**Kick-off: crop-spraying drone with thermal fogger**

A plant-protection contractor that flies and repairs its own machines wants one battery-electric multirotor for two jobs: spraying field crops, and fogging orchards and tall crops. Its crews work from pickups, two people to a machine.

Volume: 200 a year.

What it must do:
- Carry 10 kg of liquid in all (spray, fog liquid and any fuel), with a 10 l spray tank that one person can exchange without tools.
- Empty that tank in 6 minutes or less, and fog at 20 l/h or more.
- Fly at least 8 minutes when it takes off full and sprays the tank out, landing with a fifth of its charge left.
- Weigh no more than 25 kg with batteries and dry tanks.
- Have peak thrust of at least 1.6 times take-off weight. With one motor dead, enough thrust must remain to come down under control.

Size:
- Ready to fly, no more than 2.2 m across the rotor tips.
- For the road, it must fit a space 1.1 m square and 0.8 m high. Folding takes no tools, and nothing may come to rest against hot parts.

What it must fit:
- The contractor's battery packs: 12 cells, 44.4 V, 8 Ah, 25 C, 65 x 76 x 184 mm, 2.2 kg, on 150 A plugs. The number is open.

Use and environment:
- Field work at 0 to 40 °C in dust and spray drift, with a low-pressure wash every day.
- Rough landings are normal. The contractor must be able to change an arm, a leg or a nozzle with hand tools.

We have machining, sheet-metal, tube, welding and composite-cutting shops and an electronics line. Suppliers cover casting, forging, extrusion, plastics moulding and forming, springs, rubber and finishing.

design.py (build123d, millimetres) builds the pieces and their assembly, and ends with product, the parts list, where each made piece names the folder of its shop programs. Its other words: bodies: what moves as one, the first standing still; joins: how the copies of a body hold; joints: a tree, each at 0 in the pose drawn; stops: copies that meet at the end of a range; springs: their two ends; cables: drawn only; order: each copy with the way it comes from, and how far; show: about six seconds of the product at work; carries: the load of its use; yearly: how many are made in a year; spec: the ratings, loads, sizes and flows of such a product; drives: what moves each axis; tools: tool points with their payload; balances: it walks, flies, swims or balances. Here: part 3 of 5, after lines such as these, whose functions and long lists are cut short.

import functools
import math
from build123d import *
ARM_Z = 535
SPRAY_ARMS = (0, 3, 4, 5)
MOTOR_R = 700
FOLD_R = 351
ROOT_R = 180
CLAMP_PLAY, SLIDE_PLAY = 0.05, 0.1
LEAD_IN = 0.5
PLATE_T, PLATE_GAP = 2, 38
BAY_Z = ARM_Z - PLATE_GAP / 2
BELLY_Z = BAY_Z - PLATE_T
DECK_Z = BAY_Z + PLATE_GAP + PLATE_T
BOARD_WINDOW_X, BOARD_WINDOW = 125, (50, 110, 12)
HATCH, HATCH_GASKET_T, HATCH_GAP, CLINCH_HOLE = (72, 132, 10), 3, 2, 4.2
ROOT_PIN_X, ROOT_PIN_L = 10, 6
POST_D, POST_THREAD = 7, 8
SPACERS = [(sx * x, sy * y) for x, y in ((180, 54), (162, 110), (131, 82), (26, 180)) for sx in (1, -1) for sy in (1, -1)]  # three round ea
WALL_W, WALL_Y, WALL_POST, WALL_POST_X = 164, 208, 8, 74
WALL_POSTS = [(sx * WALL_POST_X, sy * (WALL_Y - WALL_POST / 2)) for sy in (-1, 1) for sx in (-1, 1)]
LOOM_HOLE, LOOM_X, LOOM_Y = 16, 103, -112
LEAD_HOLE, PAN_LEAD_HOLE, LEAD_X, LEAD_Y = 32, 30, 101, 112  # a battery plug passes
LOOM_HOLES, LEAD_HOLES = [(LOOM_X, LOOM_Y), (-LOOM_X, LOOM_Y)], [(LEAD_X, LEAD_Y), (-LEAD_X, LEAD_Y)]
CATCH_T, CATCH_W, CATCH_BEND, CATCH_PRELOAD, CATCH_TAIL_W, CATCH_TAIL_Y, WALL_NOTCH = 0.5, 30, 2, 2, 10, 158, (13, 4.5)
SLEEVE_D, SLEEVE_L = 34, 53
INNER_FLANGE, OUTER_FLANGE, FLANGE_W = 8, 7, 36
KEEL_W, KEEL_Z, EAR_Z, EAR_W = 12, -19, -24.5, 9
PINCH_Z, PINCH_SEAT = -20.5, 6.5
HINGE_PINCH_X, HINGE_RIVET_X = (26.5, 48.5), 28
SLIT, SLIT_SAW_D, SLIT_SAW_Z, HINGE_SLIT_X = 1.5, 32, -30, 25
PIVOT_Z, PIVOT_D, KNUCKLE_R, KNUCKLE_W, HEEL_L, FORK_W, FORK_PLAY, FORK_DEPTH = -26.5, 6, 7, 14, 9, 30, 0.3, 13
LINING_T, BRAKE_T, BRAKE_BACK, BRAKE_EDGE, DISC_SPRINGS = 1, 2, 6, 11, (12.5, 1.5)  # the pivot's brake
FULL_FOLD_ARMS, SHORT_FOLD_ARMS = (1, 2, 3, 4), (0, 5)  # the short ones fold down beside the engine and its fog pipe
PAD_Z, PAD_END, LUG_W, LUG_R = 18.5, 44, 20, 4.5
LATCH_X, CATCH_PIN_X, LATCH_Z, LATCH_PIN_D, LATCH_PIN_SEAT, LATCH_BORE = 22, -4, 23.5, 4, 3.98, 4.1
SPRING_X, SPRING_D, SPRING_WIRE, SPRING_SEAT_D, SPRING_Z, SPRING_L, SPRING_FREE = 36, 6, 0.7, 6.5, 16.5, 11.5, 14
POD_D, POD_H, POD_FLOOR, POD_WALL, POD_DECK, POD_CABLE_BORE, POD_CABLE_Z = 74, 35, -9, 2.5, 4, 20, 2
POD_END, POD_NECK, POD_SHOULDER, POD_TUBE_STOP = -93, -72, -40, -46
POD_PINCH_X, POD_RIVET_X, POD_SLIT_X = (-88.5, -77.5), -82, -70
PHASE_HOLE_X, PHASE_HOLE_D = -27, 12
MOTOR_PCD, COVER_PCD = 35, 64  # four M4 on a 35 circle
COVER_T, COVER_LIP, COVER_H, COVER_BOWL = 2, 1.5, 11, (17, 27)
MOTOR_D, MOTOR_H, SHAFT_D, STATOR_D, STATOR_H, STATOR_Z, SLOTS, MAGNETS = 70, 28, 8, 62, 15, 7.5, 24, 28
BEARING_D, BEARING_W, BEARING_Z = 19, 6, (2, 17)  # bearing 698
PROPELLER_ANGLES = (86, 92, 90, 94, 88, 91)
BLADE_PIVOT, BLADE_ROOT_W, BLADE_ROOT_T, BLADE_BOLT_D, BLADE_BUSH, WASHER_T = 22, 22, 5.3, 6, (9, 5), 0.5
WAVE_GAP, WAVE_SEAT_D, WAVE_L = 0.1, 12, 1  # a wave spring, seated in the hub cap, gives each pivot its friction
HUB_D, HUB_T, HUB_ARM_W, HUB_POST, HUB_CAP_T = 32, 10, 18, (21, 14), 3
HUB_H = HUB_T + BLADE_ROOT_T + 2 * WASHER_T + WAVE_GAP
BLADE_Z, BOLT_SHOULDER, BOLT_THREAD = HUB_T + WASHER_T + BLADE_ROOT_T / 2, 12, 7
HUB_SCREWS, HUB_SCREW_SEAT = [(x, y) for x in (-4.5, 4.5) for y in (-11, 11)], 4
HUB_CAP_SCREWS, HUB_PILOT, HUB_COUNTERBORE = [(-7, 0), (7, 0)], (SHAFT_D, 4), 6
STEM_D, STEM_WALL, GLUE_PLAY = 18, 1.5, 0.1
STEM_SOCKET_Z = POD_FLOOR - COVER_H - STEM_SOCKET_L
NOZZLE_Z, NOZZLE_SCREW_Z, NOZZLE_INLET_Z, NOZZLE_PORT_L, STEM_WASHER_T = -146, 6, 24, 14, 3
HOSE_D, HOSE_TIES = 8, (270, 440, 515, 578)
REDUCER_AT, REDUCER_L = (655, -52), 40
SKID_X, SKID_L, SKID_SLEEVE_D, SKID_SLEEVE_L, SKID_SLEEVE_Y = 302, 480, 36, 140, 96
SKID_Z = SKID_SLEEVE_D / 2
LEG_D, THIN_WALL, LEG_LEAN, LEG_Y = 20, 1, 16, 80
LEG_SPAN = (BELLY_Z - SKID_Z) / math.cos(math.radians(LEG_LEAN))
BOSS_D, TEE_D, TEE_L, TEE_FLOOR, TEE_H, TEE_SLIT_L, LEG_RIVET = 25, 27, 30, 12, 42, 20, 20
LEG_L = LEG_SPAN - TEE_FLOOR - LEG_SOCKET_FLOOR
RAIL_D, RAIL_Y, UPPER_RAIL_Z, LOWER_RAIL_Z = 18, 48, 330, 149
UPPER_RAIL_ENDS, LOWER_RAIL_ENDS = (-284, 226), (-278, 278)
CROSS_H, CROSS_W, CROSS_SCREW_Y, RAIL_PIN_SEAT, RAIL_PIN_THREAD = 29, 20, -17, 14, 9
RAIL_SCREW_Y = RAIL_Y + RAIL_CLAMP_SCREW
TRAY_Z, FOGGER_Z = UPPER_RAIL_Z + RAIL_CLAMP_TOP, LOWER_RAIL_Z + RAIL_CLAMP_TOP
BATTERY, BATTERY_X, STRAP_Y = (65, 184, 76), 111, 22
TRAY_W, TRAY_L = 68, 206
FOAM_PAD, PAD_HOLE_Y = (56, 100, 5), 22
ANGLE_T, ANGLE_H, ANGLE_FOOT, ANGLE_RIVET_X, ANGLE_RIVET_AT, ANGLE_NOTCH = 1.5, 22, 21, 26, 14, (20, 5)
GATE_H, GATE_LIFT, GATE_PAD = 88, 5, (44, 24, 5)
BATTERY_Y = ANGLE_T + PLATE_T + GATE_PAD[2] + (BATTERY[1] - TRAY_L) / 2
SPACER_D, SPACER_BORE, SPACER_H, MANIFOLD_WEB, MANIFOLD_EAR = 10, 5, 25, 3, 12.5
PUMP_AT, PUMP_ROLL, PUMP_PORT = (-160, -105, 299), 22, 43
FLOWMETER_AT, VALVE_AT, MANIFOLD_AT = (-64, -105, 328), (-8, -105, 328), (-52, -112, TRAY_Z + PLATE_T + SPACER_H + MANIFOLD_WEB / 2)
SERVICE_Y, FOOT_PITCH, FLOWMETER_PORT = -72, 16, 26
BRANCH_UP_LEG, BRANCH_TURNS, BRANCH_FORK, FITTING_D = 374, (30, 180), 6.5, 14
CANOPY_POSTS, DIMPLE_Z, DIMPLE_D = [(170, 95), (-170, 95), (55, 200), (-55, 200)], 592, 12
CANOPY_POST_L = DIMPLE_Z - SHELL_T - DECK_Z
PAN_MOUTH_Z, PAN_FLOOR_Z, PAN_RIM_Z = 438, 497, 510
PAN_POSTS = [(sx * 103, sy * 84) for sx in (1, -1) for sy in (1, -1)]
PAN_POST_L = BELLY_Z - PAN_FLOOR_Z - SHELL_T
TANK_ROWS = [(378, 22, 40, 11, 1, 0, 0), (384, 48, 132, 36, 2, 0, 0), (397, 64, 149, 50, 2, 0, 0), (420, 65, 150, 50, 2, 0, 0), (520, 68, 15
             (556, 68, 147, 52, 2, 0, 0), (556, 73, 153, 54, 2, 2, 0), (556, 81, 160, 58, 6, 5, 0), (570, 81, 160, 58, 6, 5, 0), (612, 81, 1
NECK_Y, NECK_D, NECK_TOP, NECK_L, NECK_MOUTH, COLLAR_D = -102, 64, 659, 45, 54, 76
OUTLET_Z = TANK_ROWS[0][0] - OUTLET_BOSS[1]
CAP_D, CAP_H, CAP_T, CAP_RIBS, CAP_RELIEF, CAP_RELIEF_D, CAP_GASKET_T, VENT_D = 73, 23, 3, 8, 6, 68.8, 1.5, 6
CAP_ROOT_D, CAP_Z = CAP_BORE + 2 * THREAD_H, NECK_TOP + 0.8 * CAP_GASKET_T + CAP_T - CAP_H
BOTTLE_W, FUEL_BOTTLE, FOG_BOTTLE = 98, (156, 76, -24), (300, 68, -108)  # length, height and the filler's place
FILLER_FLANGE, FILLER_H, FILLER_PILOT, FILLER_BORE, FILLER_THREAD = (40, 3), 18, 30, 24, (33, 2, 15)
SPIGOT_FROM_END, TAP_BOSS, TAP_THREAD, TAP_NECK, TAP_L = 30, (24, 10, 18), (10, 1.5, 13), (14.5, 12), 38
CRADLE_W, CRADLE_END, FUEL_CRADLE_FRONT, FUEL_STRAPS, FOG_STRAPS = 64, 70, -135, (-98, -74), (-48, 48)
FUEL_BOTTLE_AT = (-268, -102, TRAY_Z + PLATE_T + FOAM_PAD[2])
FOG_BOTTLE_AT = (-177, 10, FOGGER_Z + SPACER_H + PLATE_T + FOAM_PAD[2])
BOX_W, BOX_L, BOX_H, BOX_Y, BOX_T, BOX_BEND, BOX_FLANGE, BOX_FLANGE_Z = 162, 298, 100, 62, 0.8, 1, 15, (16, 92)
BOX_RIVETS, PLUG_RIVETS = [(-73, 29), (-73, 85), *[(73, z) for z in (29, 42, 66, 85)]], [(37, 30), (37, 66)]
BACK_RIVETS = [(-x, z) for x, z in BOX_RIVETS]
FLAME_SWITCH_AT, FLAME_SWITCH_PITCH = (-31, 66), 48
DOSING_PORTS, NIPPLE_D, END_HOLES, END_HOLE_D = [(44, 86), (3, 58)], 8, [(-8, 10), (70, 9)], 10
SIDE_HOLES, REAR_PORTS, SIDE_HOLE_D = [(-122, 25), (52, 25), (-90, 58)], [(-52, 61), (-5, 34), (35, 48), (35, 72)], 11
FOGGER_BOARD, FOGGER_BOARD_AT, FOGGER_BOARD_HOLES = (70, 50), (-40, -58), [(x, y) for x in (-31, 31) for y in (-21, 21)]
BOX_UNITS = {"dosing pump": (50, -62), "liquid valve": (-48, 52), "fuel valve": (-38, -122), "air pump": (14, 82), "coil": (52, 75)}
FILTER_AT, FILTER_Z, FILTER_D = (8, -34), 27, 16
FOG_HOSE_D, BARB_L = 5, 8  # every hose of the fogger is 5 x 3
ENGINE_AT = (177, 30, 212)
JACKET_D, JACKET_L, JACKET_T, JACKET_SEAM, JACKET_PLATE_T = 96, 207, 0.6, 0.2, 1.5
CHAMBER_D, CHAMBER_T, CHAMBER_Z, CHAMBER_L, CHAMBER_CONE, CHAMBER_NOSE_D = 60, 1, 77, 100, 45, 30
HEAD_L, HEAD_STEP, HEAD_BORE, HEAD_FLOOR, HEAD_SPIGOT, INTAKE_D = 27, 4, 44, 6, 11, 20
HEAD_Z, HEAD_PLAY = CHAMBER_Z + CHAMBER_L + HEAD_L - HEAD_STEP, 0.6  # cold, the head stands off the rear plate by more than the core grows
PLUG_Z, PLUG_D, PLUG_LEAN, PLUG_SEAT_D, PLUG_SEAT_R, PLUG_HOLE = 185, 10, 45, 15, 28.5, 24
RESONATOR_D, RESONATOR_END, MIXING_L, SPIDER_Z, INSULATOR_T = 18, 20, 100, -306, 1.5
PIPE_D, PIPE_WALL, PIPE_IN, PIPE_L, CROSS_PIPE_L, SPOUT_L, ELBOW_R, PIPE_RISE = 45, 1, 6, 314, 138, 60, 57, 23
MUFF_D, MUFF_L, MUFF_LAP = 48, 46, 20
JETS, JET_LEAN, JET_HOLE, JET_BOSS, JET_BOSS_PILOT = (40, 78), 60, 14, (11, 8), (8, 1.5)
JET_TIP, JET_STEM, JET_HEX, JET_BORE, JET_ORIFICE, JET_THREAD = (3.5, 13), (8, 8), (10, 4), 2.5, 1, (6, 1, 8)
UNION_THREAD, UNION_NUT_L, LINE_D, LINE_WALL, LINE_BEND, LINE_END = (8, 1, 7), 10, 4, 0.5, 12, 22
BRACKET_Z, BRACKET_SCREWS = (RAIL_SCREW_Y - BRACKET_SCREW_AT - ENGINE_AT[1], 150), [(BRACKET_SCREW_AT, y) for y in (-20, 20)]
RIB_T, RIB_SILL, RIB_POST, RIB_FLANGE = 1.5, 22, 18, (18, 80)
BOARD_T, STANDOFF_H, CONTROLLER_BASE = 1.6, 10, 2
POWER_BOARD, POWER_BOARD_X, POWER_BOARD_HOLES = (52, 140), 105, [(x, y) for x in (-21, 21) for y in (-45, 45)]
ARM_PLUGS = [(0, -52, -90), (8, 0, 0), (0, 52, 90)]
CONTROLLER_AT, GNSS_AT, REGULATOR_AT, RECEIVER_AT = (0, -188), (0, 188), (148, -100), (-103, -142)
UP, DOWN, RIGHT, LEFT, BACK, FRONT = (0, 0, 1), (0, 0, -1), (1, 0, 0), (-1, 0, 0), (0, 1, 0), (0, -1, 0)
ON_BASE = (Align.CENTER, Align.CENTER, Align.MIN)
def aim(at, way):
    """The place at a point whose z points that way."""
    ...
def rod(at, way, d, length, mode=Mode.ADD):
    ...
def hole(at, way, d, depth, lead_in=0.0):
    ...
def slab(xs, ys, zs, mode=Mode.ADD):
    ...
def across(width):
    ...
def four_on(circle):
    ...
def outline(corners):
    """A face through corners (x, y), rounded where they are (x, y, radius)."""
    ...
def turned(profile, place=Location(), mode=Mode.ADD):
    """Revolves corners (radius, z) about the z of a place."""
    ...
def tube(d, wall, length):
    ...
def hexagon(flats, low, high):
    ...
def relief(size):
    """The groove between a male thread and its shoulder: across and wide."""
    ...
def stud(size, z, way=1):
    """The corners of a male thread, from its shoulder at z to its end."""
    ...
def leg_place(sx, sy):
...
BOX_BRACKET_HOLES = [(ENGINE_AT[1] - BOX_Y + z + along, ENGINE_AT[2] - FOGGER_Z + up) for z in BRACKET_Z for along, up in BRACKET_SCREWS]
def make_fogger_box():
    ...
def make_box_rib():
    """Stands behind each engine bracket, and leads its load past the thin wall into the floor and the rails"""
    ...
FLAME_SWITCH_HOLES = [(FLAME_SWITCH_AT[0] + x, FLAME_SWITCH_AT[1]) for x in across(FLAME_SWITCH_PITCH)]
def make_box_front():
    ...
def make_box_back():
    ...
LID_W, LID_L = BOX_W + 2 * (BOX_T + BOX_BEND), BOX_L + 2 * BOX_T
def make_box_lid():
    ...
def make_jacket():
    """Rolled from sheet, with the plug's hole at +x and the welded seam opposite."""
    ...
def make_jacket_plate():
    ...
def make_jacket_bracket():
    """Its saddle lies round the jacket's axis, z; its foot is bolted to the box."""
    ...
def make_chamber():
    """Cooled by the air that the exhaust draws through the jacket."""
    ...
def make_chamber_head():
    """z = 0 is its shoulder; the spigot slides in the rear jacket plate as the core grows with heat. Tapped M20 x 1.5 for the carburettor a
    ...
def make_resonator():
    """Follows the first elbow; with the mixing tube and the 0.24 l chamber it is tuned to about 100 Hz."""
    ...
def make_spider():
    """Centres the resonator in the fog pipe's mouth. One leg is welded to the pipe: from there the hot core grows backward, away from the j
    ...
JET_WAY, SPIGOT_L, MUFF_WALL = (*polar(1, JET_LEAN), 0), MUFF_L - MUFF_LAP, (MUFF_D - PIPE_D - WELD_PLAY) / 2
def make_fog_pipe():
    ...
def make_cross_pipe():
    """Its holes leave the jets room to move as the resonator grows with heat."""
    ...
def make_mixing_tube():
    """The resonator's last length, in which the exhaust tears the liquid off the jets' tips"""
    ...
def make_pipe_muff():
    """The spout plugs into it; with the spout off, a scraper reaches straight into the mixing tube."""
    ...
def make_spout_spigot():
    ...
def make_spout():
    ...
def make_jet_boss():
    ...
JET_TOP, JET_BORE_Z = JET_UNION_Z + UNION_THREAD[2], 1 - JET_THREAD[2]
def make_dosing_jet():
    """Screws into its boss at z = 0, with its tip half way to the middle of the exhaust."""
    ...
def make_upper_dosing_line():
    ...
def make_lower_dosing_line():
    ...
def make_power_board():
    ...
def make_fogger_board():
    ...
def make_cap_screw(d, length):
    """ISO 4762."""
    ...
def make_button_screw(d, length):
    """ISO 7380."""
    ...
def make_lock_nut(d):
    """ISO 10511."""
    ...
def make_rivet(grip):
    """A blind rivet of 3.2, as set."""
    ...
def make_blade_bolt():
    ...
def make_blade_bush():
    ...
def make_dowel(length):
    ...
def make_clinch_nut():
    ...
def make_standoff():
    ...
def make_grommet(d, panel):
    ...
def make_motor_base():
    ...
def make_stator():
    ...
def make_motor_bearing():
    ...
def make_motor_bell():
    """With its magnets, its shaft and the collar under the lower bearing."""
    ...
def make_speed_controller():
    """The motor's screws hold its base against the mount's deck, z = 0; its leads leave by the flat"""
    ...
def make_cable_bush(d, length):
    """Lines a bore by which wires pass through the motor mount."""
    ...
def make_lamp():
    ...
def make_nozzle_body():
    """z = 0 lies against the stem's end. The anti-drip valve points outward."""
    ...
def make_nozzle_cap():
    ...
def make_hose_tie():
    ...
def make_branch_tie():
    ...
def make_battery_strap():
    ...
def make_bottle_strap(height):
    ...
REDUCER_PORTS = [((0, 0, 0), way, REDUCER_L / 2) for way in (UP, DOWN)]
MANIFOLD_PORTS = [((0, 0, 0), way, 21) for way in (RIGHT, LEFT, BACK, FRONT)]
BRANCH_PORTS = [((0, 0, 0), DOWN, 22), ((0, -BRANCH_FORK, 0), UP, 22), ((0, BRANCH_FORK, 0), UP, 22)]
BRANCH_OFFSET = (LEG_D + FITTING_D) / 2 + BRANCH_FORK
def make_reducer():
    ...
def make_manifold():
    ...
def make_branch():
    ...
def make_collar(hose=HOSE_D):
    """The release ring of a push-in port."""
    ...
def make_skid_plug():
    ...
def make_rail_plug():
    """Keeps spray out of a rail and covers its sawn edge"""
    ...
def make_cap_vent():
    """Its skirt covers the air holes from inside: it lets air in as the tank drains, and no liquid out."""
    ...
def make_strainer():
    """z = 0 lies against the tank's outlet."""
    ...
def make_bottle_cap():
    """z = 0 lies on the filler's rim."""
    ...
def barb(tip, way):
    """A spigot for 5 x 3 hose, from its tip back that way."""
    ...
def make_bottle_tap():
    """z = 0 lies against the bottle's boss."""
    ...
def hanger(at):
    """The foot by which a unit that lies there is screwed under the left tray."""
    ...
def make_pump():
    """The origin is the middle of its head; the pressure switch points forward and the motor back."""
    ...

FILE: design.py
def make_flowmeter():
    with BuildPart() as meter:
        turned([(0, -12), (15, -12, 3), (15, 12, 2), (0, 12)])
        rod((-FLOWMETER_PORT, 0, 0), RIGHT, 11, 2 * FLOWMETER_PORT)
        hanger(FLOWMETER_AT)
    return meter.part


def make_flowmeter_nut():
    with BuildPart() as nut:
        hexagon(14, -9, 0)
        Hole(5.5)
    return nut.part


VALVE_PORTS = [((0, 0, 0), LEFT, 20), ((0, 0, -4), BACK, 18)]


def make_spray_valve():
    with BuildPart() as valve:
        Box(30, 26, 24)
        fillet(valve.edges().filter_by(Axis.Y), 4)
        for start, way, length in VALVE_PORTS:
            rod(start, way, FITTING_D, length - 3)
        hanger(VALVE_AT)
    return valve.part


BATTERY_SOCKET_Z = 50


def make_battery():
    with BuildPart() as battery:
        Box(*BATTERY, align=ON_BASE)
        fillet(battery.edges().filter_by(Axis.Y), 4)
        slab(across(BATTERY_PLUG[0]), (BATTERY[1] / 2 - 12, BATTERY[1] / 2), [BATTERY_SOCKET_Z + z for z in across(BATTERY_PLUG[1] - PLUG_GRIP)], Mode.SUBTRACT)
    return battery.part


def keyed_plug(width, height, length):
    """Along x from the origin, lying on z = 0, with two corners off as its key."""
    with BuildPart() as plug:
        Box(length, width, height, align=(Align.MIN, Align.CENTER, Align.MIN))
        chamfer(plug.edges().filter_by(Axis.X).group_by(Axis.Y)[0], height / 4)
    return plug.part


ARM_PLUG, BATTERY_PLUG, TIE_PLUG, PLUG_GRIP = (15.5, 8.3, 30), (26, 12, 30), (21, 10, 42), 0.06


def make_arm_plug():
    return keyed_plug(*ARM_PLUG)


def make_battery_plug():
    return keyed_plug(*BATTERY_PLUG)


def make_tie_plug():
    return keyed_plug(*TIE_PLUG)


def module(length, width, height):
    """A cased module with a bay for its plugs at each end."""
    with BuildPart() as case:
        with BuildSketch():
            RectangleRounded(length, width, 4)
        extrude(amount=height)
        chamfer(case.edges().group_by(Axis.Z)[-1], 1)
        with Locations(*[(x, 0, height / 2) for x in across(length)]):
            Box(4, width - 12, height / 2, mode=Mode.SUBTRACT)
    return case.part


CONTROLLER, REGULATOR, RECEIVER, MOUNTING_PAD = (72, 38, 18), (50, 28, 14), (34, 26, 12), (25, 20, 2)


def make_mounting_pad():
    with BuildPart() as pad:
        Box(*MOUNTING_PAD, align=ON_BASE)
    return pad.part


def make_flight_controller():
    return module(*CONTROLLER)


def make_regulator():
    return module(*REGULATOR)


def make_receiver():
    return module(*RECEIVER)


def make_gnss():
    with BuildPart() as puck:
        turned([(0, 0), (20, 0), (20, 14, 6), (0, 14)])
    return puck.part


def unit_foot(length):
    """The tapped foot of a unit in the fogger box."""
    slab(across(FOOT_PITCH + 10), across(length), (0, 8))
    for x in across(FOOT_PITCH):
        hole((x, 0, 0), UP, 3, 7)


def make_dosing_pump():
    with BuildPart() as pump:
        unit_foot(40)
        rod((0, -10, 21.5), BACK, 28, 45)
        slab(across(36), (-35, -10), (6, 44))
        for x in across(20):
            barb((x, -22, 52), DOWN)
        barb((-26, -22, 24), RIGHT)
    return pump.part


def make_cut_off_valve():
    with BuildPart() as valve:
        unit_foot(20)
        slab(across(22), across(20), (8, 30))
        rod((BARB_L - 20, 0, 24), RIGHT, 7, 40 - 2 * BARB_L)
        barb((-20, 0, 24), RIGHT)
        barb((20, 0, 24), LEFT)
        rod((0, 0, 30), UP, 19, 26)
    return valve.part


def make_air_pump():
    with BuildPart() as pump:
        unit_foot(30)
        turned([(0, -35), (12, -35), (12, -5), (14, -5), (14, 12), (0, 12)], aim((0, 0, 21.5), BACK))
        barb((0, 20, 21.5), FRONT)
    return pump.part


def make_ignition_coil():
    with BuildPart() as coil:
        unit_foot(44)
        slab(across(26), across(36), (8, 68))
        rod((0, 18, 60), BACK, 11, 12)
    return coil.part


def make_flame_switch():
    """Closed by the engine's own pressure for as long as it fires. z = 0 lies inside the box's front."""
    with BuildPart() as switch:
        with BuildSketch():
            SlotCenterToCenter(FLAME_SWITCH_PITCH, 8)
        extrude(amount=8)
        rod((0, -6, 0), UP, 28, 20)
        barb((0, 0, 20 + BARB_L), DOWN)
        for x in across(FLAME_SWITCH_PITCH):
            hole((x, 0, 0), UP, 3, 7)
    return switch.part


def make_fuel_filter():
    with BuildPart() as body:
        turned([(0, -10), (FILTER_D / 2, -10, 2), (FILTER_D / 2, 10, 2), (0, 10)])
        barb((0, 0, -18), UP)
        barb((0, 0, 18), DOWN)
    return body.part


def make_filter_clip():
    with BuildPart() as clip:
        slab(across(10), across(10), (0, FILTER_Z))
        rod((0, -5, FILTER_Z), BACK, FILTER_D + 3, 10)
        hole((0, -5, FILTER_Z), BACK, FILTER_D, 10)
        slab(across(FILTER_D - 1.4), across(10), (FILTER_Z, FILTER_Z + FILTER_D), Mode.SUBTRACT)
        hole((0, 0, 0), UP, 3, 7)
    return clip.part


CARBURETTOR_PORTS = {"air": (-30, 6, 20), "fuel": (-30, 0, 20), "pressure": (-30, -6, 20)}


def make_carburettor():
    """z = 0 lies on a mica washer against the chamber head. The petal valve is in its flange."""
    with BuildPart() as carburettor:
        turned([(0, -9), (INTAKE_D / 2, -9), (INTAKE_D / 2, 0), (19, 0), (19, 8), (12, 10), (12, 30), (17, 38), (0, 38)])
        rod((-22, 0, 20), RIGHT, 18, 40)
        for tip in CARBURETTOR_PORTS.values():
            barb(tip, RIGHT)
        Hole(6)
    return carburettor.part


def make_spark_plug():
    with BuildPart() as plug:
        turned([(0, -8.5), (PLUG_D / 2, -8.5), (PLUG_D / 2, 0), (7, 0), (7, 12), (5, 12), (5, 24), (7.5, 24), (7.5, 48, 2), (0, 48)])
        with BuildSketch(Plane.XY.offset(4)):
            RegularPolygon(7.5, 6, major_radius=False)
        extrude(amount=7)
    return plug.part


def make_elbow():
    """From the origin along z, turning toward +x."""
    with BuildPart() as elbow:
        with BuildSketch():
            Circle(PIPE_D / 2)
            Circle(PIPE_D / 2 - PIPE_WALL, mode=Mode.SUBTRACT)
        revolve(axis=Axis((ELBOW_R, 0, 0), BACK), revolution_arc=90)
    return elbow.part


NIPPLE_NOSE = 4 + UNION_THREAD[2]


def make_nipple():
    with BuildPart() as nipple:
        turned([(0, -6), (NIPPLE_D / 2, -6), (NIPPLE_D / 2, 4), *stud(UNION_THREAD, 4), (0, NIPPLE_NOSE)])
        hexagon(11, 0, 4)
        barb((0, 0, -6 - BARB_L), UP)
        Hole(1)
    return nipple.part


def make_union_nut():
    """z = 0 is where the line meets the nose of its nipple or jet."""
    with BuildPart() as nut:
        d, _, length = UNION_THREAD
        hexagon(JET_HEX[0], 1 - length, 1 - length + UNION_NUT_L)
        hole((0, 0, 0), DOWN, d, length)
        Hole(LINE_D / 2)
    return nut.part


def make_nipple_nut():
    with BuildPart() as nut:
        with BuildSketch():
            RegularPolygon(6.5, 6, major_radius=False)
            Circle(NIPPLE_D / 2, mode=Mode.SUBTRACT)
        extrude(amount=4)
    return nut.part


LID_STUD_Z = BOX_H - 8


def make_lid_latch():
    """On the lid, at its end: the bail reaches down round a stud in the box's end."""
    with BuildPart() as latch:
        drop = LID_STUD_Z - BOX_H - BOX_T
        slab(across(12), (3, 30), (0, 1))
        extrude(Plane.YZ * outline([(4, 1), (26, 1), (34, 5), (34, 6), (6, 8, 2)]), 5, both=True)
        for x in across(12):
            rod((x, -1.2, 4), BACK, 2.2, 14)
            rod((x, -1.2, 5), DOWN, 2, 8.4 - drop)
        rod((-6, -1.2, drop - 2.5), RIGHT, 1.8, 12)
    return latch.part


def make_pipe_latch():
    """On the back of the spout's elbow, whose seam is z = 0; the bail reaches across it, round the catch."""
    with BuildPart() as latch:
        extrude(Plane.XZ * outline([(-8, 3), (8, 3, 2), (5, 26), (-2, 36), (-3, 35), (1, 24), (-8, 20)]), 5, both=True)
        hole((-ELBOW_R - PIPE_D / 2, -5, 0), BACK, 2 * ELBOW_R + PIPE_D, 10)
        for y in across(12):
            rod((5, y, 11), DOWN, 2.2, 26.5)
        rod((5, -6, -14), BACK, 2, 12)
    return latch.part


def make_pipe_catch():
    """On the muff, in the latch's frame."""
    with BuildPart() as catch:
        foot = (MUFF_D - PIPE_D) / 2
        extrude(Plane.XZ * outline([(foot, -11), (foot, -30), (foot + 1.2, -30), (foot + 1.2, -13), (6.1, -13), (6.1, -15), (7.3, -15), (7.3, -11, 1)]), 4, both=True)
    return catch.part


def make_lid_stud():
    """A shouldered rivet; z = 0 lies on the outside of the box's end."""
    with BuildPart() as stud:
        turned([(0, -BOX_T - 1), (2.5, -BOX_T - 1), (2.5, -BOX_T), (1.6, -BOX_T), (1.6, 0), (2.5, 0), (2.5, 0.25), (1.6, 0.25), (1.6, 2.4), (2.3, 2.4), (2.3, 3.4), (0, 3.4)])
    return stud.part


# ---------------------------------------------------------------- places

ALONG_X, ALONG_Y, FLIP = Rot(0, 90, 0), Rot(-90, 0, 0), Rot(180, 0, 0)
SIDES = (1, -1)
HALF_TURNS = (Rot(0, 0, 0), Rot(0, 0, 180))
ROOTS, HINGES, PODS = ([arm_place(k, r) for k in ARMS] for r in (ROOT_R, FOLD_R, MOTOR_R))
PIVOTS = [hinge * Pos(0, 0, PIVOT_Z) * ALONG_Y for hinge in HINGES]
SOCKET_HALVES = [root * FLIP for root in ROOTS] + ROOTS
MOTORS = [pod * Pos(0, 0, POD_H / 2) for pod in PODS]
COVERS = [pod * Pos(0, 0, POD_FLOOR) for pod in PODS]
HUBS = [motor * Pos(0, 0, MOTOR_H) * Rot(0, 0, angle) for motor, angle in zip(MOTORS, PROPELLER_ANGLES)]
BLADES = [hub * turn * Pos(BLADE_PIVOT, 0, BLADE_Z) for hub in HUBS for turn in HALF_TURNS]
NOZZLES = [PODS[k] * Pos(0, 0, NOZZLE_Z) for k in SPRAY_ARMS]
REDUCERS = [arm_place(k, REDUCER_AT[0]) * Pos(0, 0, REDUCER_AT[1]) * Rot(0, 135, 0) for k in SPRAY_ARMS]
LEGS = [leg_place(*corner) for corner in CORNERS]
RAIL_PLUGS = [aim((x, side * RAIL_Y, z), way) for ends, z in ((UPPER_RAIL_ENDS, UPPER_RAIL_Z), (LOWER_RAIL_ENDS, LOWER_RAIL_Z)) for side in SIDES for x, way in zip(ends, (LEFT, RIGHT))]
BRANCHES = [leg_place(side, -1) * Rot(0, 0, turn) * Pos(0, -BRANCH_OFFSET, BRANCH_UP_LEG) for side, turn in zip(SIDES, BRANCH_TURNS)]
FITTINGS = [(place, REDUCER_PORTS) for place in REDUCERS] + [(place, BRANCH_PORTS) for place in BRANCHES] + [(Pos(*MANIFOLD_AT), MANIFOLD_PORTS)]
COLLARS = [[place * aim(at, way) * Pos(0, 0, length - 3) for at, way, length in ports] for place, ports in FITTINGS]
CROSS_CLAMPS = [leg * Pos(0, 0, (z - SKID_Z) / math.cos(math.radians(LEG_LEAN))) for leg in LEGS for z in (UPPER_RAIL_Z, LOWER_RAIL_Z)]
CLAMP_HANDS = list(zip(CROSS_CLAMPS, 4 * [1] + 4 * [-1]))
RAIL_LOADS = [(BATTERY_X, UPPER_RAIL_Z), (-BATTERY_X, UPPER_RAIL_Z), (FUEL_BOTTLE_AT[0], UPPER_RAIL_Z), (BOX_CLAMP_X, LOWER_RAIL_Z), (-BOX_CLAMP_X, LOWER_RAIL_Z), (FOG_BOTTLE_AT[0], LOWER_RAIL_Z)]
RAIL_CLAMPS = [Pos(x, side * RAIL_Y, z) * turn for side, turn in zip(SIDES, HALF_TURNS) for x, z in RAIL_LOADS]
TRAYS = [Pos(side * BATTERY_X, 0, TRAY_Z) for side in SIDES]
CRADLES = [Pos(FUEL_BOTTLE_AT[0], 0, TRAY_Z), Pos(FOG_BOTTLE_AT[0], 0, FOGGER_Z + SPACER_H)]
ON_PAD = Pos(0, 0, PLATE_T + FOAM_PAD[2])
ANGLES = [place * Pos(0, -TRAY_L / 2, PLATE_T) for place in TRAYS]
BATTERIES = [place * ON_PAD * Pos(0, BATTERY_Y, 0) for place in TRAYS]
BATTERY_PLUGS = [place * Pos(0, BATTERY[1] / 2 - 12, BATTERY_SOCKET_Z - 6) * Rot(0, 0, 90) for place in BATTERIES]
BOTTLES = [Pos(*FUEL_BOTTLE_AT), Pos(*FOG_BOTTLE_AT) * Rot(0, 0, 180)]
FILLERS, TAP_BOSSES = ([place * Pos(bottle_ports(*size)[i][0]) for place, size in zip(BOTTLES, (FUEL_BOTTLE, FOG_BOTTLE))] for i in range(2))
TAPS = [place * Pos(0, 0, -TAP_BOSS[1]) for place in TAP_BOSSES]
PUMP = Pos(*PUMP_AT) * Rot(0, -PUMP_ROLL, 0)
HATCHES = [Pos(side * BOARD_WINDOW_X, 0, DECK_Z) for side in SIDES]
TIE_PAD = Pos(0, -WALL_Y, ARM_Z) * ALONG_Y
TIE = TIE_PAD * Pos(-TIE_PLUG[2] / 2, 0, MOUNTING_PAD[2])
POWER_BOARDS = [turn * Pos(POWER_BOARD_X, 0, BAY_Z + STANDOFF_H) for turn in HALF_TURNS]
PLUGGED_ARMS = (5, 0, 1, 2, 3, 4)
PLUGS = [board * Pos(x, y, BOARD_T) * Rot(0, 0, angle) for board in POWER_BOARDS for x, y, angle in ARM_PLUGS]
MODULE_PADS = [Pos(*CONTROLLER_AT, DECK_Z), Pos(*GNSS_AT, DECK_Z), Pos(*REGULATOR_AT, DECK_Z) * Rot(0, 0, 90), Pos(*RECEIVER_AT, PAN_FLOOR_Z) * FLIP]
MODULES = [place * Pos(0, 0, MOUNTING_PAD[2]) for place in MODULE_PADS]
CAP = Pos(0, NECK_Y, CAP_Z)
BOX = Pos(0, BOX_Y, FOGGER_Z)
BOX_ENDS = [BOX * turn * Pos(0, -BOX_L / 2, 0) * Rot(90, 0, 0) for turn in HALF_TURNS]
NIPPLES = [BOX_ENDS[0] * Pos(x, z, BOX_T) for x, z in DOSING_PORTS]
FLAME_SWITCH = BOX_ENDS[0] * Pos(*FLAME_SWITCH_AT) * FLIP
UNITS = {name: BOX * Pos(x, y, BOX_T) for name, (x, y) in BOX_UNITS.items()}
SWITCH_BOARD = BOX * Pos(*FOGGER_BOARD_AT, BOX_T + STANDOFF_H)
FUEL_FILTER = BOX * Pos(*FILTER_AT, BOX_T + FILTER_Z) * ALONG_Y
ENGINE = Pos(*ENGINE_AT) * ALONG_Y
CORE = ENGINE * Rot(0, 0, 180 + PLUG_LEAN)

SPARK_PLUG = CORE * aim((PLUG_SEAT_R, 0, PLUG_Z), RIGHT)
CARBURETTOR = ENGINE * Pos(0, 0, HEAD_Z + HEAD_SPIGOT + INSULATOR_T)
ROUND_ELBOW = Pos(ELBOW_R, 0, ELBOW_R) * ALONG_X
FIRST_ELBOW = ENGINE * Pos(0, 0, PIPE_IN - PIPE_L) * FLIP * Rot(0, 0, 180 - PIPE_RISE)
CROSS_PIPE = FIRST_ELBOW * ROUND_ELBOW * Rot(0, 0, -90)
SECOND_ELBOW = CROSS_PIPE * Pos(0, 0, CROSS_PIPE_L) * Rot(0, 0, 180)
PIPE_LATCH = CROSS_PIPE * Pos(PIPE_D / 2, 0, CROSS_PIPE_L)
JET_BOSSES = [CROSS_PIPE * aim((0, 0, z), JET_WAY) * Pos(0, 0, RESONATOR_D / 2) for z in JETS]
DOSING_JETS = [place * Pos(0, 0, JET_BOSS[1]) for place in JET_BOSSES]
SHELL_SCREWS = [Pos(x, y, DIMPLE_Z) for x, y in CANOPY_POSTS] + [Pos(x, y, PAN_FLOOR_Z) * FLIP for x, y in PAN_POSTS]
ARM_GRIP, LEG_GRIP, SKID_GRIP = 3.3, 3.7, 4.7  # of the rivets


def copies(piece, places):
    return [place * piece for place in places]


def on_each(places, *steps):
    """Each step from each place."""
    return [place * step for place in places for step in steps]


def heads_up(points, z):
    return [Pos(x, y, z) for x, y in points]


def heads_down(points, z):
    return [Pos(x, y, z) * FLIP for x, y in points]


def either_side(x, y, z):
    return [aim((x, side * y, z), (0, side, 0)) for side in SIDES]


if __name__ == "__main__":
    rail_screws = [(0, side * RAIL_SCREW_Y) for side in SIDES]
    assembly = Compound(children=[
        Pos(0, 0, BELLY_Z) * make_lower_plate(),  # Lower plate-1
        Pos(0, 0, DECK_Z - PLATE_T) * make_upper_plate(),  # Upper plate-1
        *copies(make_socket_half(), SOCKET_HALVES),  # Socket half
        *copies(make_dowel(ROOT_PIN_L), on_each(SOCKET_HALVES, Pos(ROOT_PIN_X, 0, PLATE_GAP / 2 - LEAD_IN - ROOT_PIN_L))),  # Root pin
        *copies(make_cap_screw(3, 50), heads_down(SOCKET_HOLES, BELLY_Z)),  # Socket bolt
        *copies(make_lock_nut(3), heads_up(SOCKET_HOLES, DECK_Z)),  # Socket nut
        *copies(make_frame_spacer(), heads_up(SPACERS, BAY_Z)),  # Frame spacer
        *copies(make_wall_post(), heads_up(WALL_POSTS, ARM_Z)),  # Wall post
        *copies(make_end_wall(), on_each(HALF_TURNS, Pos(0, -WALL_Y, ARM_Z) * Rot(90, 0, 0))),  # End wall
        *copies(make_button_screw(3, 8), [aim((x, math.copysign(WALL_Y + PLATE_T, y), ARM_Z), (0, y, 0)) for x, y in WALL_POSTS]),  # Wall screw
        *copies(make_canopy_post(), heads_up(CANOPY_POSTS, DECK_Z)),  # Canopy post
        *copies(make_pan_post(), heads_down(PAN_POSTS, BELLY_Z)),  # Pan post
        *copies(make_button_screw(3, 8), heads_down(SPACERS + WALL_POSTS, BELLY_Z) + heads_up(SPACERS + WALL_POSTS, DECK_Z)),  # Plate screw
        *copies(make_button_screw(3, 8), heads_down(CANOPY_POSTS, DECK_Z - PLATE_T) + heads_up(PAN_POSTS, BAY_Z)),  # Post screw
        *copies(make_tank_catch(), on_each(HALF_TURNS, Pos(0, 0, DECK_Z - PLATE_T))),  # Tank catch
        *copies(make_rivet(PLATE_T + CATCH_T), heads_up(CATCH_HOLES, DECK_Z)),  # Catch rivet
        *copies(make_grommet(LOOM_HOLE, PLATE_T), heads_up(LOOM_HOLES, BELLY_Z) + heads_down(LOOM_HOLES, DECK_Z)),  # Plate grommet
        *copies(make_grommet(LEAD_HOLE, PLATE_T), heads_up(LEAD_HOLES, BELLY_Z)),  # Lead grommet
        *copies(make_clinch_nut(), heads_down(HATCH_HOLES, DECK_Z - PLATE_T)),  # Hatch nut
        *copies(make_hatch_gasket(), HATCHES),  # Hatch gasket
        *copies(make_hatch(), on_each(HATCHES, Pos(0, 0, HATCH_GAP))),  # Hatch
        *copies(make_button_screw(3, 8), heads_up(HATCH_HOLES, DECK_Z + HATCH_GAP + PLATE_T)),  # Hatch screw
        make_canopy(),  # Canopy-1
        make_belly_pan(),  # Belly pan-1
        *copies(tube(8, 2.4, 1.5), SHELL_SCREWS),  # Shell washer
        *copies(make_button_screw(3, 10), on_each(SHELL_SCREWS, Pos(0, 0, 1.2))),  # Shell screw
        make_tank(),  # Tank-1
        CAP * make_tank_cap(),  # Tank cap-1
        CAP * Pos(0, 0, CAP_H - CAP_T - CAP_GASKET_T) * make_cap_gasket(),  # Cap gasket-1
        CAP * Pos(0, 0, CAP_H) * make_cap_vent(),  # Cap vent-1
        Pos(0, 0, TANK_ROWS[0][0]) * FLIP * make_outlet_boss(),  # Outlet boss-1
        Pos(0, 0, OUTLET_Z) * make_strainer(),  # Strainer-1

        *copies(make_inner_tube(), on_each(ROOTS, ALONG_X)),  # Inner tube
        *copies(make_inner_hinge(), HINGES),  # Inner hinge
        *copies(make_outer_hinge(), [HINGES[k] for k in FULL_FOLD_ARMS]),  # Outer hinge
        *copies(make_short_fold_hinge(), [HINGES[k] for k in SHORT_FOLD_ARMS]),  # Short fold hinge
        *copies(make_hinge_bush(), on_each(PIVOTS, Pos(0, 0, -KNUCKLE_W / 2))),  # Hinge bush
        *copies(make_hinge_pin(), on_each(PIVOTS, Pos(0, 0, -CHEEK_Y - BRAKE_T))),  # Hinge pin
        *copies(make_brake_plate(), on_each(PIVOTS, Pos(0, 0, -CHEEK_Y - BRAKE_T))),  # Brake plate
        *copies(pivot_washer(2 * KNUCKLE_R, LINING_T), on_each(PIVOTS, Pos(0, 0, -CHEEK_Y), Pos(0, 0, KNUCKLE_W / 2))),  # Friction washer
        *copies(pivot_washer(*DISC_SPRINGS), on_each(PIVOTS, Pos(0, 0, FORK_W / 2))),  # Disc spring
        *copies(make_lock_nut(5), on_each(PIVOTS, Pos(0, 0, FORK_W / 2 + DISC_SPRINGS[1]))),  # Pivot nut
        *copies(make_latch(), HINGES),  # Latch
        *copies(make_dowel(LUG_W), on_each(HINGES, *[aim((x, -LUG_W / 2, LATCH_Z), BACK) for x in (CATCH_PIN_X, LATCH_X)])),  # Latch pin
        *copies(make_latch_spring(), on_each(HINGES, Pos(SPRING_X, 0, SPRING_Z))),  # Latch spring
        *copies(make_cap_screw(3, 12), on_each(HINGES, *[aim((side * x, KEEL_W / 2, PINCH_Z), BACK) for side in (-1, 1) for x in HINGE_PINCH_X])),  # Hinge pinch screw
        *copies(make_rivet(ARM_GRIP), on_each(HINGES, *either_side(-HINGE_RIVET_X, SLEEVE_D / 2, 0), *either_side(HINGE_RIVET_X, SLEEVE_D / 2, 0))),  # Hinge rivet
        *copies(make_outer_tube(), on_each(HINGES, Pos(OUTER_FLANGE, 0, 0) * ALONG_X)),  # Outer tube

        *copies(make_motor_mount(), PODS),  # Motor mount
        *copies(make_cap_screw(3, 12), on_each(PODS, *[aim((x, KEEL_W / 2, PINCH_Z), BACK) for x in POD_PINCH_X])),  # Mount pinch screw
        *copies(make_rivet(ARM_GRIP), on_each(PODS, Pos(POD_RIVET_X, 0, SLEEVE_D / 2))),  # Mount rivet
        *copies(make_motor_base(), MOTORS),  # Motor base
        *copies(make_stator(), MOTORS),  # Motor stator
        *copies(make_motor_bearing(), on_each(MOTORS, *[Pos(0, 0, z) for z in BEARING_Z])),  # Motor bearing
        *copies(make_motor_bell(), on_each(HUBS, Pos(0, 0, -MOTOR_H))),  # Motor bell
        *copies(make_cap_screw(4, 12), on_each(MOTORS, *heads_down(four_on(MOTOR_PCD), -POD_DECK - CONTROLLER_BASE))),  # Motor screw
        *copies(make_speed_controller(), on_each(MOTORS, Pos(0, 0, -POD_DECK))),  # Speed controller
        *copies(make_cable_bush(POD_CABLE_BORE, 12), on_each(PODS, Pos(POD_TUBE_STOP, 0, POD_CABLE_Z) * ALONG_X)),  # Cable bush
        *copies(make_cable_bush(PHASE_HOLE_D, POD_DECK), on_each(MOTORS, Pos(PHASE_HOLE_X, 0, -POD_DECK))),  # Phase bush
        *copies(make_lamp(), COVERS),  # Navigation lamp
        *copies(make_pod_cover(), COVERS),  # Pod cover
        *copies(make_button_screw(3, 8), on_each(COVERS, *heads_down(four_on(COVER_PCD), -COVER_T))),  # Cover screw
        *copies(make_hub(), HUBS),  # Hub
        *copies(make_cap_screw(3, 8), on_each(HUBS, *heads_up(HUB_SCREWS, HUB_SCREW_SEAT))),  # Hub screw
        *copies(make_cw_blade(), [place for i, place in enumerate(BLADES) if i // 2 % 2 == 0]),  # CW blade
        *copies(make_ccw_blade(), [place for i, place in enumerate(BLADES) if i // 2 % 2 == 1]),  # CCW blade
        *copies(make_blade_bush(), on_each(BLADES, Pos(0, 0, -BLADE_BUSH[1] / 2))),  # Blade bush
        *copies(tube(HUB_ARM_W, (HUB_ARM_W - BLADE_BOLT_D) / 2 - SLIDE_PLAY, WASHER_T), on_each(BLADES, Pos(0, 0, -BLADE_ROOT_T / 2 - WASHER_T), Pos(0, 0, BLADE_ROOT_T / 2))),  # Blade washer
        *copies(tube(WAVE_SEAT_D - 0.3, 1.2, WAVE_L), on_each(BLADES, Pos(0, 0, BLADE_ROOT_T / 2 + WASHER_T))),  # Wave spring
        *copies(make_hub_cap(), on_each(HUBS, Pos(0, 0, HUB_H))),  # Hub cap
        *copies(make_button_screw(3, 10), on_each(HUBS, *heads_up(HUB_CAP_SCREWS, HUB_H + HUB_CAP_T))),  # Hub cap screw
        *copies(make_blade_bolt(), on_each(BLADES, Pos(0, 0, HUB_H + HUB_CAP_T - BLADE_Z))),  # Blade bolt

        *copies(make_stem_socket(), on_each(NOZZLES, Pos(0, 0, STEM_SOCKET_Z - NOZZLE_Z))),  # Stem socket
        *copies(make_stem_washer(), [COVERS[k] * Pos(0, 0, COVER_T - COVER_H) for k in SPRAY_ARMS]),  # Stem washer
        *copies(make_button_screw(5, 20), [COVERS[k] * Pos(0, 0, COVER_T - COVER_H + STEM_WASHER_T) for k in SPRAY_ARMS]),  # Stem screw
        *copies(make_stem(), NOZZLES),  # Stem
        *copies(make_nozzle_body(), NOZZLES),  # Nozzle body
        *copies(make_nozzle_cap(), NOZZLES),  # Nozzle cap
        *copies(make_collar(6), on_each(NOZZLES, Pos(0, 0, NOZZLE_INLET_Z))),  # Nozzle collar
        *copies(make_cap_screw(3, 5), on_each(NOZZLES, *either_side(0, STEM_D / 2, NOZZLE_SCREW_Z))),  # Nozzle screw
        *copies(make_hose_tie(), [arm_place(k, r) for k in SPRAY_ARMS for r in HOSE_TIES]),  # Hose tie
        *copies(make_reducer(), REDUCERS),  # Reducer
        *copies(make_collar(), sum(COLLARS[:4], [])),  # Reducer collar
        *copies(make_branch(), BRANCHES),  # Branch
        *copies(make_collar(), sum(COLLARS[4:6], [])),  # Branch collar
        *copies(make_branch_tie(), on_each(BRANCHES, Location(Plane((0, BRANCH_OFFSET, 14), UP, BACK)))),  # Branch tie
        Pos(*MANIFOLD_AT) * make_manifold(),  # Manifold-1
        Pos(*MANIFOLD_HOLE, MANIFOLD_AT[2] + MANIFOLD_WEB / 2) * make_button_screw(4, 35),  # Manifold screw-1
        Pos(*MANIFOLD_HOLE, TRAY_Z) * FLIP * make_lock_nut(4),  # Manifold nut-1
        *copies(make_collar(), COLLARS[6]),  # Manifold collar
        Pos(*PUMP_AT) * make_pump(),  # Pump-1
        *copies(make_collar(10), [PUMP * aim((side * (PUMP_PORT - 3), 0, 0), (side, 0, 0)) for side in SIDES]),  # Pump collar
        Pos(*FLOWMETER_AT) * make_flowmeter(),  # Flowmeter-1
        *copies(make_flowmeter_nut(), [Pos(*FLOWMETER_AT) * aim((side * FLOWMETER_PORT, 0, 0), (side, 0, 0)) for side in SIDES]),  # Flowmeter nut
        Pos(*VALVE_AT) * make_spray_valve(),  # Spray valve-1
        *copies(make_collar(), [Pos(*VALVE_AT) * aim(start, way) * Pos(0, 0, length - 3) for start, way, length in VALVE_PORTS]),  # Valve collar
        *copies(make_button_screw(3, 8), heads_up(SERVICE_HOLES, TRAY_Z + PLATE_T)),  # Service screw

        *copies(make_leg_socket(), on_each(LEGS, Pos(0, 0, LEG_SPAN))),  # Leg socket
        *copies(make_button_screw(4, 10), heads_up(LEG_HOLES, BAY_Z)),  # Leg screw
        *copies(make_leg(), on_each(LEGS, Pos(0, 0, TEE_FLOOR))),  # Leg
        *copies(make_skid_tee(), LEGS),  # Skid tee
        *copies(make_rivet(LEG_GRIP), on_each(LEGS, *either_side(0, BOSS_D / 2, TEE_FLOOR + LEG_L - LEG_RIVET))),  # Leg rivet
        *copies(make_rivet(SKID_GRIP), on_each(LEGS, *[aim((side * TEE_D / 2, 0, 0), (side, 0, 0)) for side in SIDES])),  # Skid rivet
        *copies(make_cap_screw(3, 30), on_each(LEGS, aim((0, BOSS_D / 2, TEE_FLOOR + LEG_RIVET), BACK))),  # Tee bolt
        *copies(make_lock_nut(3), on_each(LEGS, aim((0, -BOSS_D / 2, TEE_FLOOR + LEG_RIVET), FRONT))),  # Tee nut
        *copies(make_skid(), on_each(LEGS[:2], Pos(0, LEG_Y - SKID_L / 2, 0) * ALONG_Y)),  # Skid
        *copies(make_skid_sleeve(), [place for side in SIDES for place in either_side(side * SKID_X, SKID_SLEEVE_Y, SKID_Z)]),  # Skid sleeve
        *copies(make_skid_plug(), [place for side in SIDES for place in either_side(side * SKID_X, SKID_L / 2, SKID_Z)]),  # Skid plug
        *copies(make_cross_clamp(), CROSS_CLAMPS[:4]),  # Cross clamp
        *copies(make_mirrored_cross_clamp(), CROSS_CLAMPS[4:]),  # Mirrored cross clamp
        *copies(make_cap_screw(3, 12), [place * aim((KEEL_W / 2, hand * CROSS_SCREW_Y, 0), RIGHT) for place, hand in CLAMP_HANDS]),  # Cross clamp screw
        *copies(make_button_screw(3, 30), [place * aim((0, hand * (LEG_Y - RAIL_Y + RAIL_PIN_SEAT), 0), (0, hand, 0)) for place, hand in CLAMP_HANDS]),  # Rail pinch screw
        *copies(make_upper_rail(), [Pos(UPPER_RAIL_ENDS[0], side * RAIL_Y, UPPER_RAIL_Z) * ALONG_X for side in SIDES]),  # Upper rail
        *copies(make_lower_rail(), [Pos(LOWER_RAIL_ENDS[0], side * RAIL_Y, LOWER_RAIL_Z) * ALONG_X for side in SIDES]),  # Lower rail
        *copies(make_rail_plug(), RAIL_PLUGS),  # Rail plug
        *copies(make_rail_clamp(), RAIL_CLAMPS),  # Rail clamp
        *copies(make_button_screw(4, 25), on_each(TRAYS + CRADLES[:1], *heads_up(rail_screws, PLATE_T)) + on_each([BOX], *heads_up(BOX_RAIL_HOLES[:2], BOX_T), *heads_up(BOX_RAIL_HOLES[2:], BOX_T + RIB_T))),  # Rail screw

        TRAYS[0] * make_right_tray(),  # Right tray-1
        TRAYS[1] * make_left_tray(),  # Left tray-1
        *copies(make_gate_angle(), ANGLES),  # Gate angle
        *copies(make_battery_gate(), on_each(ANGLES, Pos(0, ANGLE_T + PLATE_T, GATE_LIFT) * Rot(90, 0, 0))),  # Battery gate
        *copies(make_rivet(ANGLE_T + PLATE_T), on_each(ANGLES, *[place for x in across(2 * ANGLE_RIVET_X) for place in (Pos(x, ANGLE_RIVET_AT, ANGLE_T), aim((x, ANGLE_T + PLATE_T, ANGLE_RIVET_AT), BACK))])),  # Gate rivet
        *copies(make_gate_pad(), on_each(ANGLES, Pos(0, ANGLE_T + PLATE_T, GATE_LIFT + GATE_PAD[1] / 2) * ALONG_Y)),  # Gate pad
        *copies(make_foam_pad(), on_each([*TRAYS, CRADLES[0] * Pos(0, -RAIL_SCREW_Y - PAD_HOLE_Y, 0), CRADLES[1]], Pos(0, 0, PLATE_T))),  # Foam pad
        *copies(make_battery(), BATTERIES),  # Battery
        *copies(make_battery_strap(), on_each(TRAYS, *[ON_PAD * Pos(0, y, 0) for y in across(2 * STRAP_Y)])),  # Battery strap
        *copies(make_battery_plug(), BATTERY_PLUGS),  # Battery plug
        CRADLES[0] * make_fuel_cradle(),  # Fuel cradle-1
        CRADLES[1] * make_fog_cradle(),  # Fog cradle-1
        *copies(make_cradle_spacer(), on_each(CRADLES[1:], *heads_down(rail_screws, 0)) + heads_up([MANIFOLD_HOLE], TRAY_Z + PLATE_T)),  # Cradle spacer
        *copies(make_cap_screw(4, 50), on_each(CRADLES[1:], *heads_up(rail_screws, PLATE_T))),  # Cradle screw
        BOTTLES[0] * make_fuel_bottle(),  # Fuel bottle-1
        BOTTLES[1] * make_fog_bottle(),  # Fog bottle-1
        *copies(make_filler_neck(), FILLERS),  # Filler neck
        *copies(make_tap_boss(), on_each(TAP_BOSSES, FLIP)),  # Tap boss
        *copies(make_bottle_strap(FUEL_BOTTLE[1]), [CRADLES[0] * ON_PAD * Pos(0, y, 0) for y in FUEL_STRAPS]),  # Bottle strap
        *copies(make_bottle_strap(FOG_BOTTLE[1]), [CRADLES[1] * ON_PAD * Pos(0, y, 0) for y in FOG_STRAPS]),  # Fog bottle strap
        FILLERS[0] * Pos(0, 0, FILLER_H) * make_bottle_cap(),  # Fuel cap-1
        FILLERS[1] * Pos(0, 0, FILLER_H) * make_bottle_cap(),  # Fog cap-1
        *copies(make_bottle_tap(), TAPS),  # Bottle tap

        *copies(make_power_board(), POWER_BOARDS),  # Power board
        *copies(make_arm_plug(), PLUGS),  # Arm plug
        TIE * make_tie_plug(),  # Tie plug-1
        *copies(make_standoff(), heads_up(STANDOFF_HOLES, BAY_Z) + on_each([BOX], *heads_up(BOX_BOARD_HOLES, BOX_T))),  # Standoff
        *copies(make_button_screw(3, 6), heads_down(STANDOFF_HOLES, BELLY_Z) + on_each([BOX], *heads_down(BOX_BOARD_HOLES, 0))),  # Standoff screw
        *copies(make_button_screw(3, 5), on_each(POWER_BOARDS, *heads_up(POWER_BOARD_HOLES, BOARD_T)) + on_each([SWITCH_BOARD], *heads_up(FOGGER_BOARD_HOLES, BOARD_T))),  # Board screw
        *copies(make_mounting_pad(), MODULE_PADS + [TIE_PAD]),  # Mounting pad
        MODULES[0] * make_flight_controller(),  # Flight controller-1
        MODULES[1] * make_gnss(),  # Satellite receiver-1
        MODULES[2] * make_regulator(),  # Regulator-1
        MODULES[3] * make_receiver(),  # Radio receiver-1

        BOX * make_fogger_box(),  # Fogger box-1
        *copies(make_box_rib(), [Pos(0, ENGINE_AT[1] + z, FOGGER_Z + BOX_T) * Rot(0, 0, 180) * Rot(90, 0, 0) for z in BRACKET_Z]),  # Box rib
        *copies(make_button_screw(4, 8), on_each([BOX], *heads_down(BOX_RIB_HOLES, 0))),  # Rib screw
        *copies(make_lock_nut(4), on_each([BOX], *heads_up(BOX_RIB_HOLES, BOX_T + RIB_T))),  # Rib nut
        BOX_ENDS[0] * make_box_front(),  # Box front-1
        BOX_ENDS[1] * make_box_back(),  # Box back-1
        *copies(make_rivet(2 * BOX_T), on_each(BOX_ENDS[1:], *heads_up(BACK_RIVETS, BOX_T)) + on_each(BOX_ENDS[:1], *heads_up(BOX_RIVETS + PLUG_RIVETS, BOX_T))),  # Box rivet
        *copies(make_lid_stud(), on_each(BOX_ENDS, Pos(0, LID_STUD_Z, BOX_T))),  # Lid stud
        BOX * Pos(0, 0, BOX_H) * make_box_lid(),  # Box lid-1
        *copies(make_lid_latch(), [BOX * turn * Pos(0, -LID_L / 2, BOX_H + BOX_T) for turn in HALF_TURNS]),  # Lid latch
        *copies(make_nipple(), NIPPLES),  # Bulkhead nipple
        *copies(make_nipple_nut(), on_each(BOX_ENDS[:1], *heads_down(DOSING_PORTS, 0))),  # Nipple nut
        *copies(make_grommet(SIDE_HOLE_D, BOX_T), [BOX * aim((-BOX_W / 2, y, z), RIGHT) for y, z in SIDE_HOLES] + on_each(BOX_ENDS[1:], *heads_up(REAR_PORTS, 0))),  # Grommet
        SWITCH_BOARD * make_fogger_board(),  # Fogger board-1
        UNITS["dosing pump"] * make_dosing_pump(),  # Dosing pump-1
        *copies(make_cut_off_valve(), [UNITS["liquid valve"], UNITS["fuel valve"]]),  # Cutoff valve
        UNITS["air pump"] * make_air_pump(),  # Air pump-1
        UNITS["coil"] * make_ignition_coil(),  # Ignition coil-1
        FLAME_SWITCH * make_flame_switch(),  # Flame switch-1
        *copies(make_button_screw(3, 6), on_each(BOX_ENDS[:1], *heads_up(FLAME_SWITCH_HOLES, BOX_T))),  # Switch screw
        FUEL_FILTER * make_fuel_filter(),  # Fuel filter-1
        BOX * Pos(*FILTER_AT, BOX_T) * make_filter_clip(),  # Filter clip-1

        *copies(make_button_screw(3, 6), on_each([BOX], *heads_down(BOX_UNIT_HOLES, 0))),  # Unit screw

        CORE * make_jacket(),  # Jacket-1
        *copies(make_jacket_plate(), [ENGINE * Pos(0, 0, z) for z in (-JACKET_PLATE_T, JACKET_L)]),  # Jacket plate
        *copies(make_jacket_bracket(), [ENGINE * Pos(0, 0, z) for z in BRACKET_Z]),  # Jacket bracket
        *copies(make_button_screw(4, 10), [BOX * aim((BOX_W / 2 - BOX_T - RIB_T, y, z), LEFT) for y, z in BOX_BRACKET_HOLES]),  # Bracket screw
        *copies(make_lock_nut(4), [BOX * aim((BOX_W / 2 + JACKET_PLATE_T, y, z), RIGHT) for y, z in BOX_BRACKET_HOLES]),  # Bracket nut
        ENGINE * Pos(0, 0, CHAMBER_Z) * make_chamber(),  # Chamber-1
        CORE * Pos(0, 0, HEAD_Z) * make_chamber_head(),  # Chamber head-1
        FIRST_ELBOW * make_resonator(),  # Resonator-1
        CROSS_PIPE * Pos(0, 0, RESONATOR_END) * make_mixing_tube(),  # Mixing tube-1
        *copies(make_jet_boss(), JET_BOSSES),  # Jet boss
        ENGINE * Pos(0, 0, SPIDER_Z) * make_spider(),  # Spider-1
        CARBURETTOR * FLIP * tube(38, 8.8, INSULATOR_T),  # Mica washer-1
        CARBURETTOR * make_carburettor(),  # Carburettor-1
        SPARK_PLUG * make_spark_plug(),  # Spark plug-1
        ENGINE * Pos(0, 0, PIPE_IN - PIPE_L) * make_fog_pipe(),  # Fog pipe-1
        *copies(make_elbow(), [FIRST_ELBOW, SECOND_ELBOW]),  # Elbow
        CROSS_PIPE * make_cross_pipe(),  # Cross pipe-1
        CROSS_PIPE * Pos(0, 0, CROSS_PIPE_L - MUFF_L) * make_pipe_muff(),  # Pipe muff-1
        CROSS_PIPE * Pos(0, 0, CROSS_PIPE_L - SPIGOT_L) * make_spout_spigot(),  # Spout spigot-1
        PIPE_LATCH * make_pipe_latch(),  # Pipe latch-1
        PIPE_LATCH * make_pipe_catch(),  # Pipe catch-1
        SECOND_ELBOW * ROUND_ELBOW * make_spout(),  # Spout-1
        *copies(make_dosing_jet(), DOSING_JETS),  # Dosing jet
        Pos(spot(NIPPLES[0], z=NIPPLE_NOSE)) * make_upper_dosing_line(),  # Upper dosing line-1
        Pos(spot(NIPPLES[1], z=NIPPLE_NOSE)) * make_lower_dosing_line(),  # Lower dosing line-1
        *copies(make_union_nut(), on_each(NIPPLES, Pos(0, 0, NIPPLE_NOSE))),  # Union nut
        *copies(make_union_nut(), on_each(DOSING_JETS[::-1], Pos(0, 0, JET_TOP))),  # Jet nut
    ])


# ---------------------------------------------------------------- parts list

LAMINATE, ALUMINIUM, PROFILE, STAINLESS, NYLON = "phenolic laminate", "aluminium 6061-T6", "aluminium 6063-T6", "stainless steel 304", "PA6-GF30"
SPRING_STEEL = "stainless spring steel 301"
CARBON, BLACK, GREY, BLACK_PLASTIC = "#1d1d1f plastic", "#202022 anodised aluminium", "#8e9094 anodised aluminium", "#222224 plastic"
YELLOW, WHITE, BLUE, STEEL, HEAT_TINT = "#e4de82 plastic", "#dedede plastic", "#1c4fae plastic", "stainless steel", "#a88f78 polished metal"
MOTOR = "brushless outrunner motor 6215, 170 KV, 48 V, 3 N m peak, on two 698 bearings"
NOZZLE = "flat fan nozzle 110-015 with anti-drip valve, bayonet cap and push-in inlet for 6 mm hose"
PUMP_UNIT, FLOWMETER, VALVE = "brushless diaphragm pump with driver, 48 V 60 W, 5 l/min, 10 bar", "turbine flowmeter 0.3 to 6 l/min, 5 V", "solenoid valve 2/2 with driver, 8 mm hose, 12 V 4 W"
REDUCER, BRANCH, MANIFOLD = "push-in reducer, 8 to 6 mm hose", "push-in Y fitting, 8 mm hose", "push-in cross fitting, 8 mm hose, one port plugged"


def made(name, material, finish, **more):
    return {name: {"folder": name.lower().replace(" ", "_"), "material": material, "finish": finish, **more}}


def bought(name, what, material, finish, grams, **more):
    return {name: {"bought": what, "material": material, "finish": finish, "grams": grams, **more}}


def standard(what, *names):
    return {name: {"bought": what, "material": STAINLESS, "finish": STEEL} for name in names}


def thread(male, d, pitch, start, end):
    return {"male": male, "d": d, "pitch": pitch, "from": start, "to": end}


def tapped(d, places, way, depth):
    return [thread(False, d, {3: 0.5, 4: 0.7, 5: 0.8}[d], at, tuple(Vector(at) + Vector(way) * depth)) for at in places]


def tapped_ends(low, high):
    return tapped(3, [(0, 0, low)], UP, POST_THREAD) + tapped(3, [(0, 0, high)], DOWN, POST_THREAD)


def tapped_keel(xs):
    return tapped(3, [(x, -SLIT / 2, PINCH_Z) for x in xs], FRONT, (KEEL_W - SLIT) / 2)


def tapped_cross_clamp(hand):
    return tapped(3, [(-SLIT / 2, hand * CROSS_SCREW_Y, 0)], LEFT, (KEEL_W - SLIT) / 2) + tapped(3, [(0, hand * (LEG_Y - RAIL_Y - RAIL_D / 2), 0)], (0, -hand, 0), RAIL_PIN_THREAD)


def tapped_hanger(at):
    return tapped(3, [(x, SERVICE_Y - at[1], TRAY_Z - at[2]) for x in across(FOOT_PITCH)], DOWN, 8)


def port(male, size, start, way):
    d, pitch, length = size
    return thread(male, d, pitch, start, tuple(Vector(start) + Vector(way) * (length - 2)))


def stud_thread(size, z, way=1):
    return thread(True, *size[:2], (0, 0, z + way * relief(size)[1]), (0, 0, z + way * size[2]))


def boss_thread(size, height, pilot_l):
    return [thread(False, *size[:2], (0, 0, height), (0, 0, -pilot_l))]


TAPPED_FOOT = tapped(3, [(x, 0, 0) for x in across(FOOT_PITCH)], UP, 7)

PIECES = {
    **made("Lower plate", ALUMINIUM, BLACK), **made("Upper plate", ALUMINIUM, BLACK), **made("End wall", LAMINATE, CARBON),
    **made("Socket half", PROFILE, BLACK), **made("Hatch", LAMINATE, CARBON), **made("Hatch gasket", "foam", "black rubber"),
    **made("Frame spacer", ALUMINIUM, BLACK, threads=tapped_ends(0, PLATE_GAP)),
    **made("Canopy post", ALUMINIUM, BLACK, threads=tapped_ends(0, CANOPY_POST_L)),
    **made("Pan post", ALUMINIUM, BLACK, threads=tapped_ends(0, PAN_POST_L)),
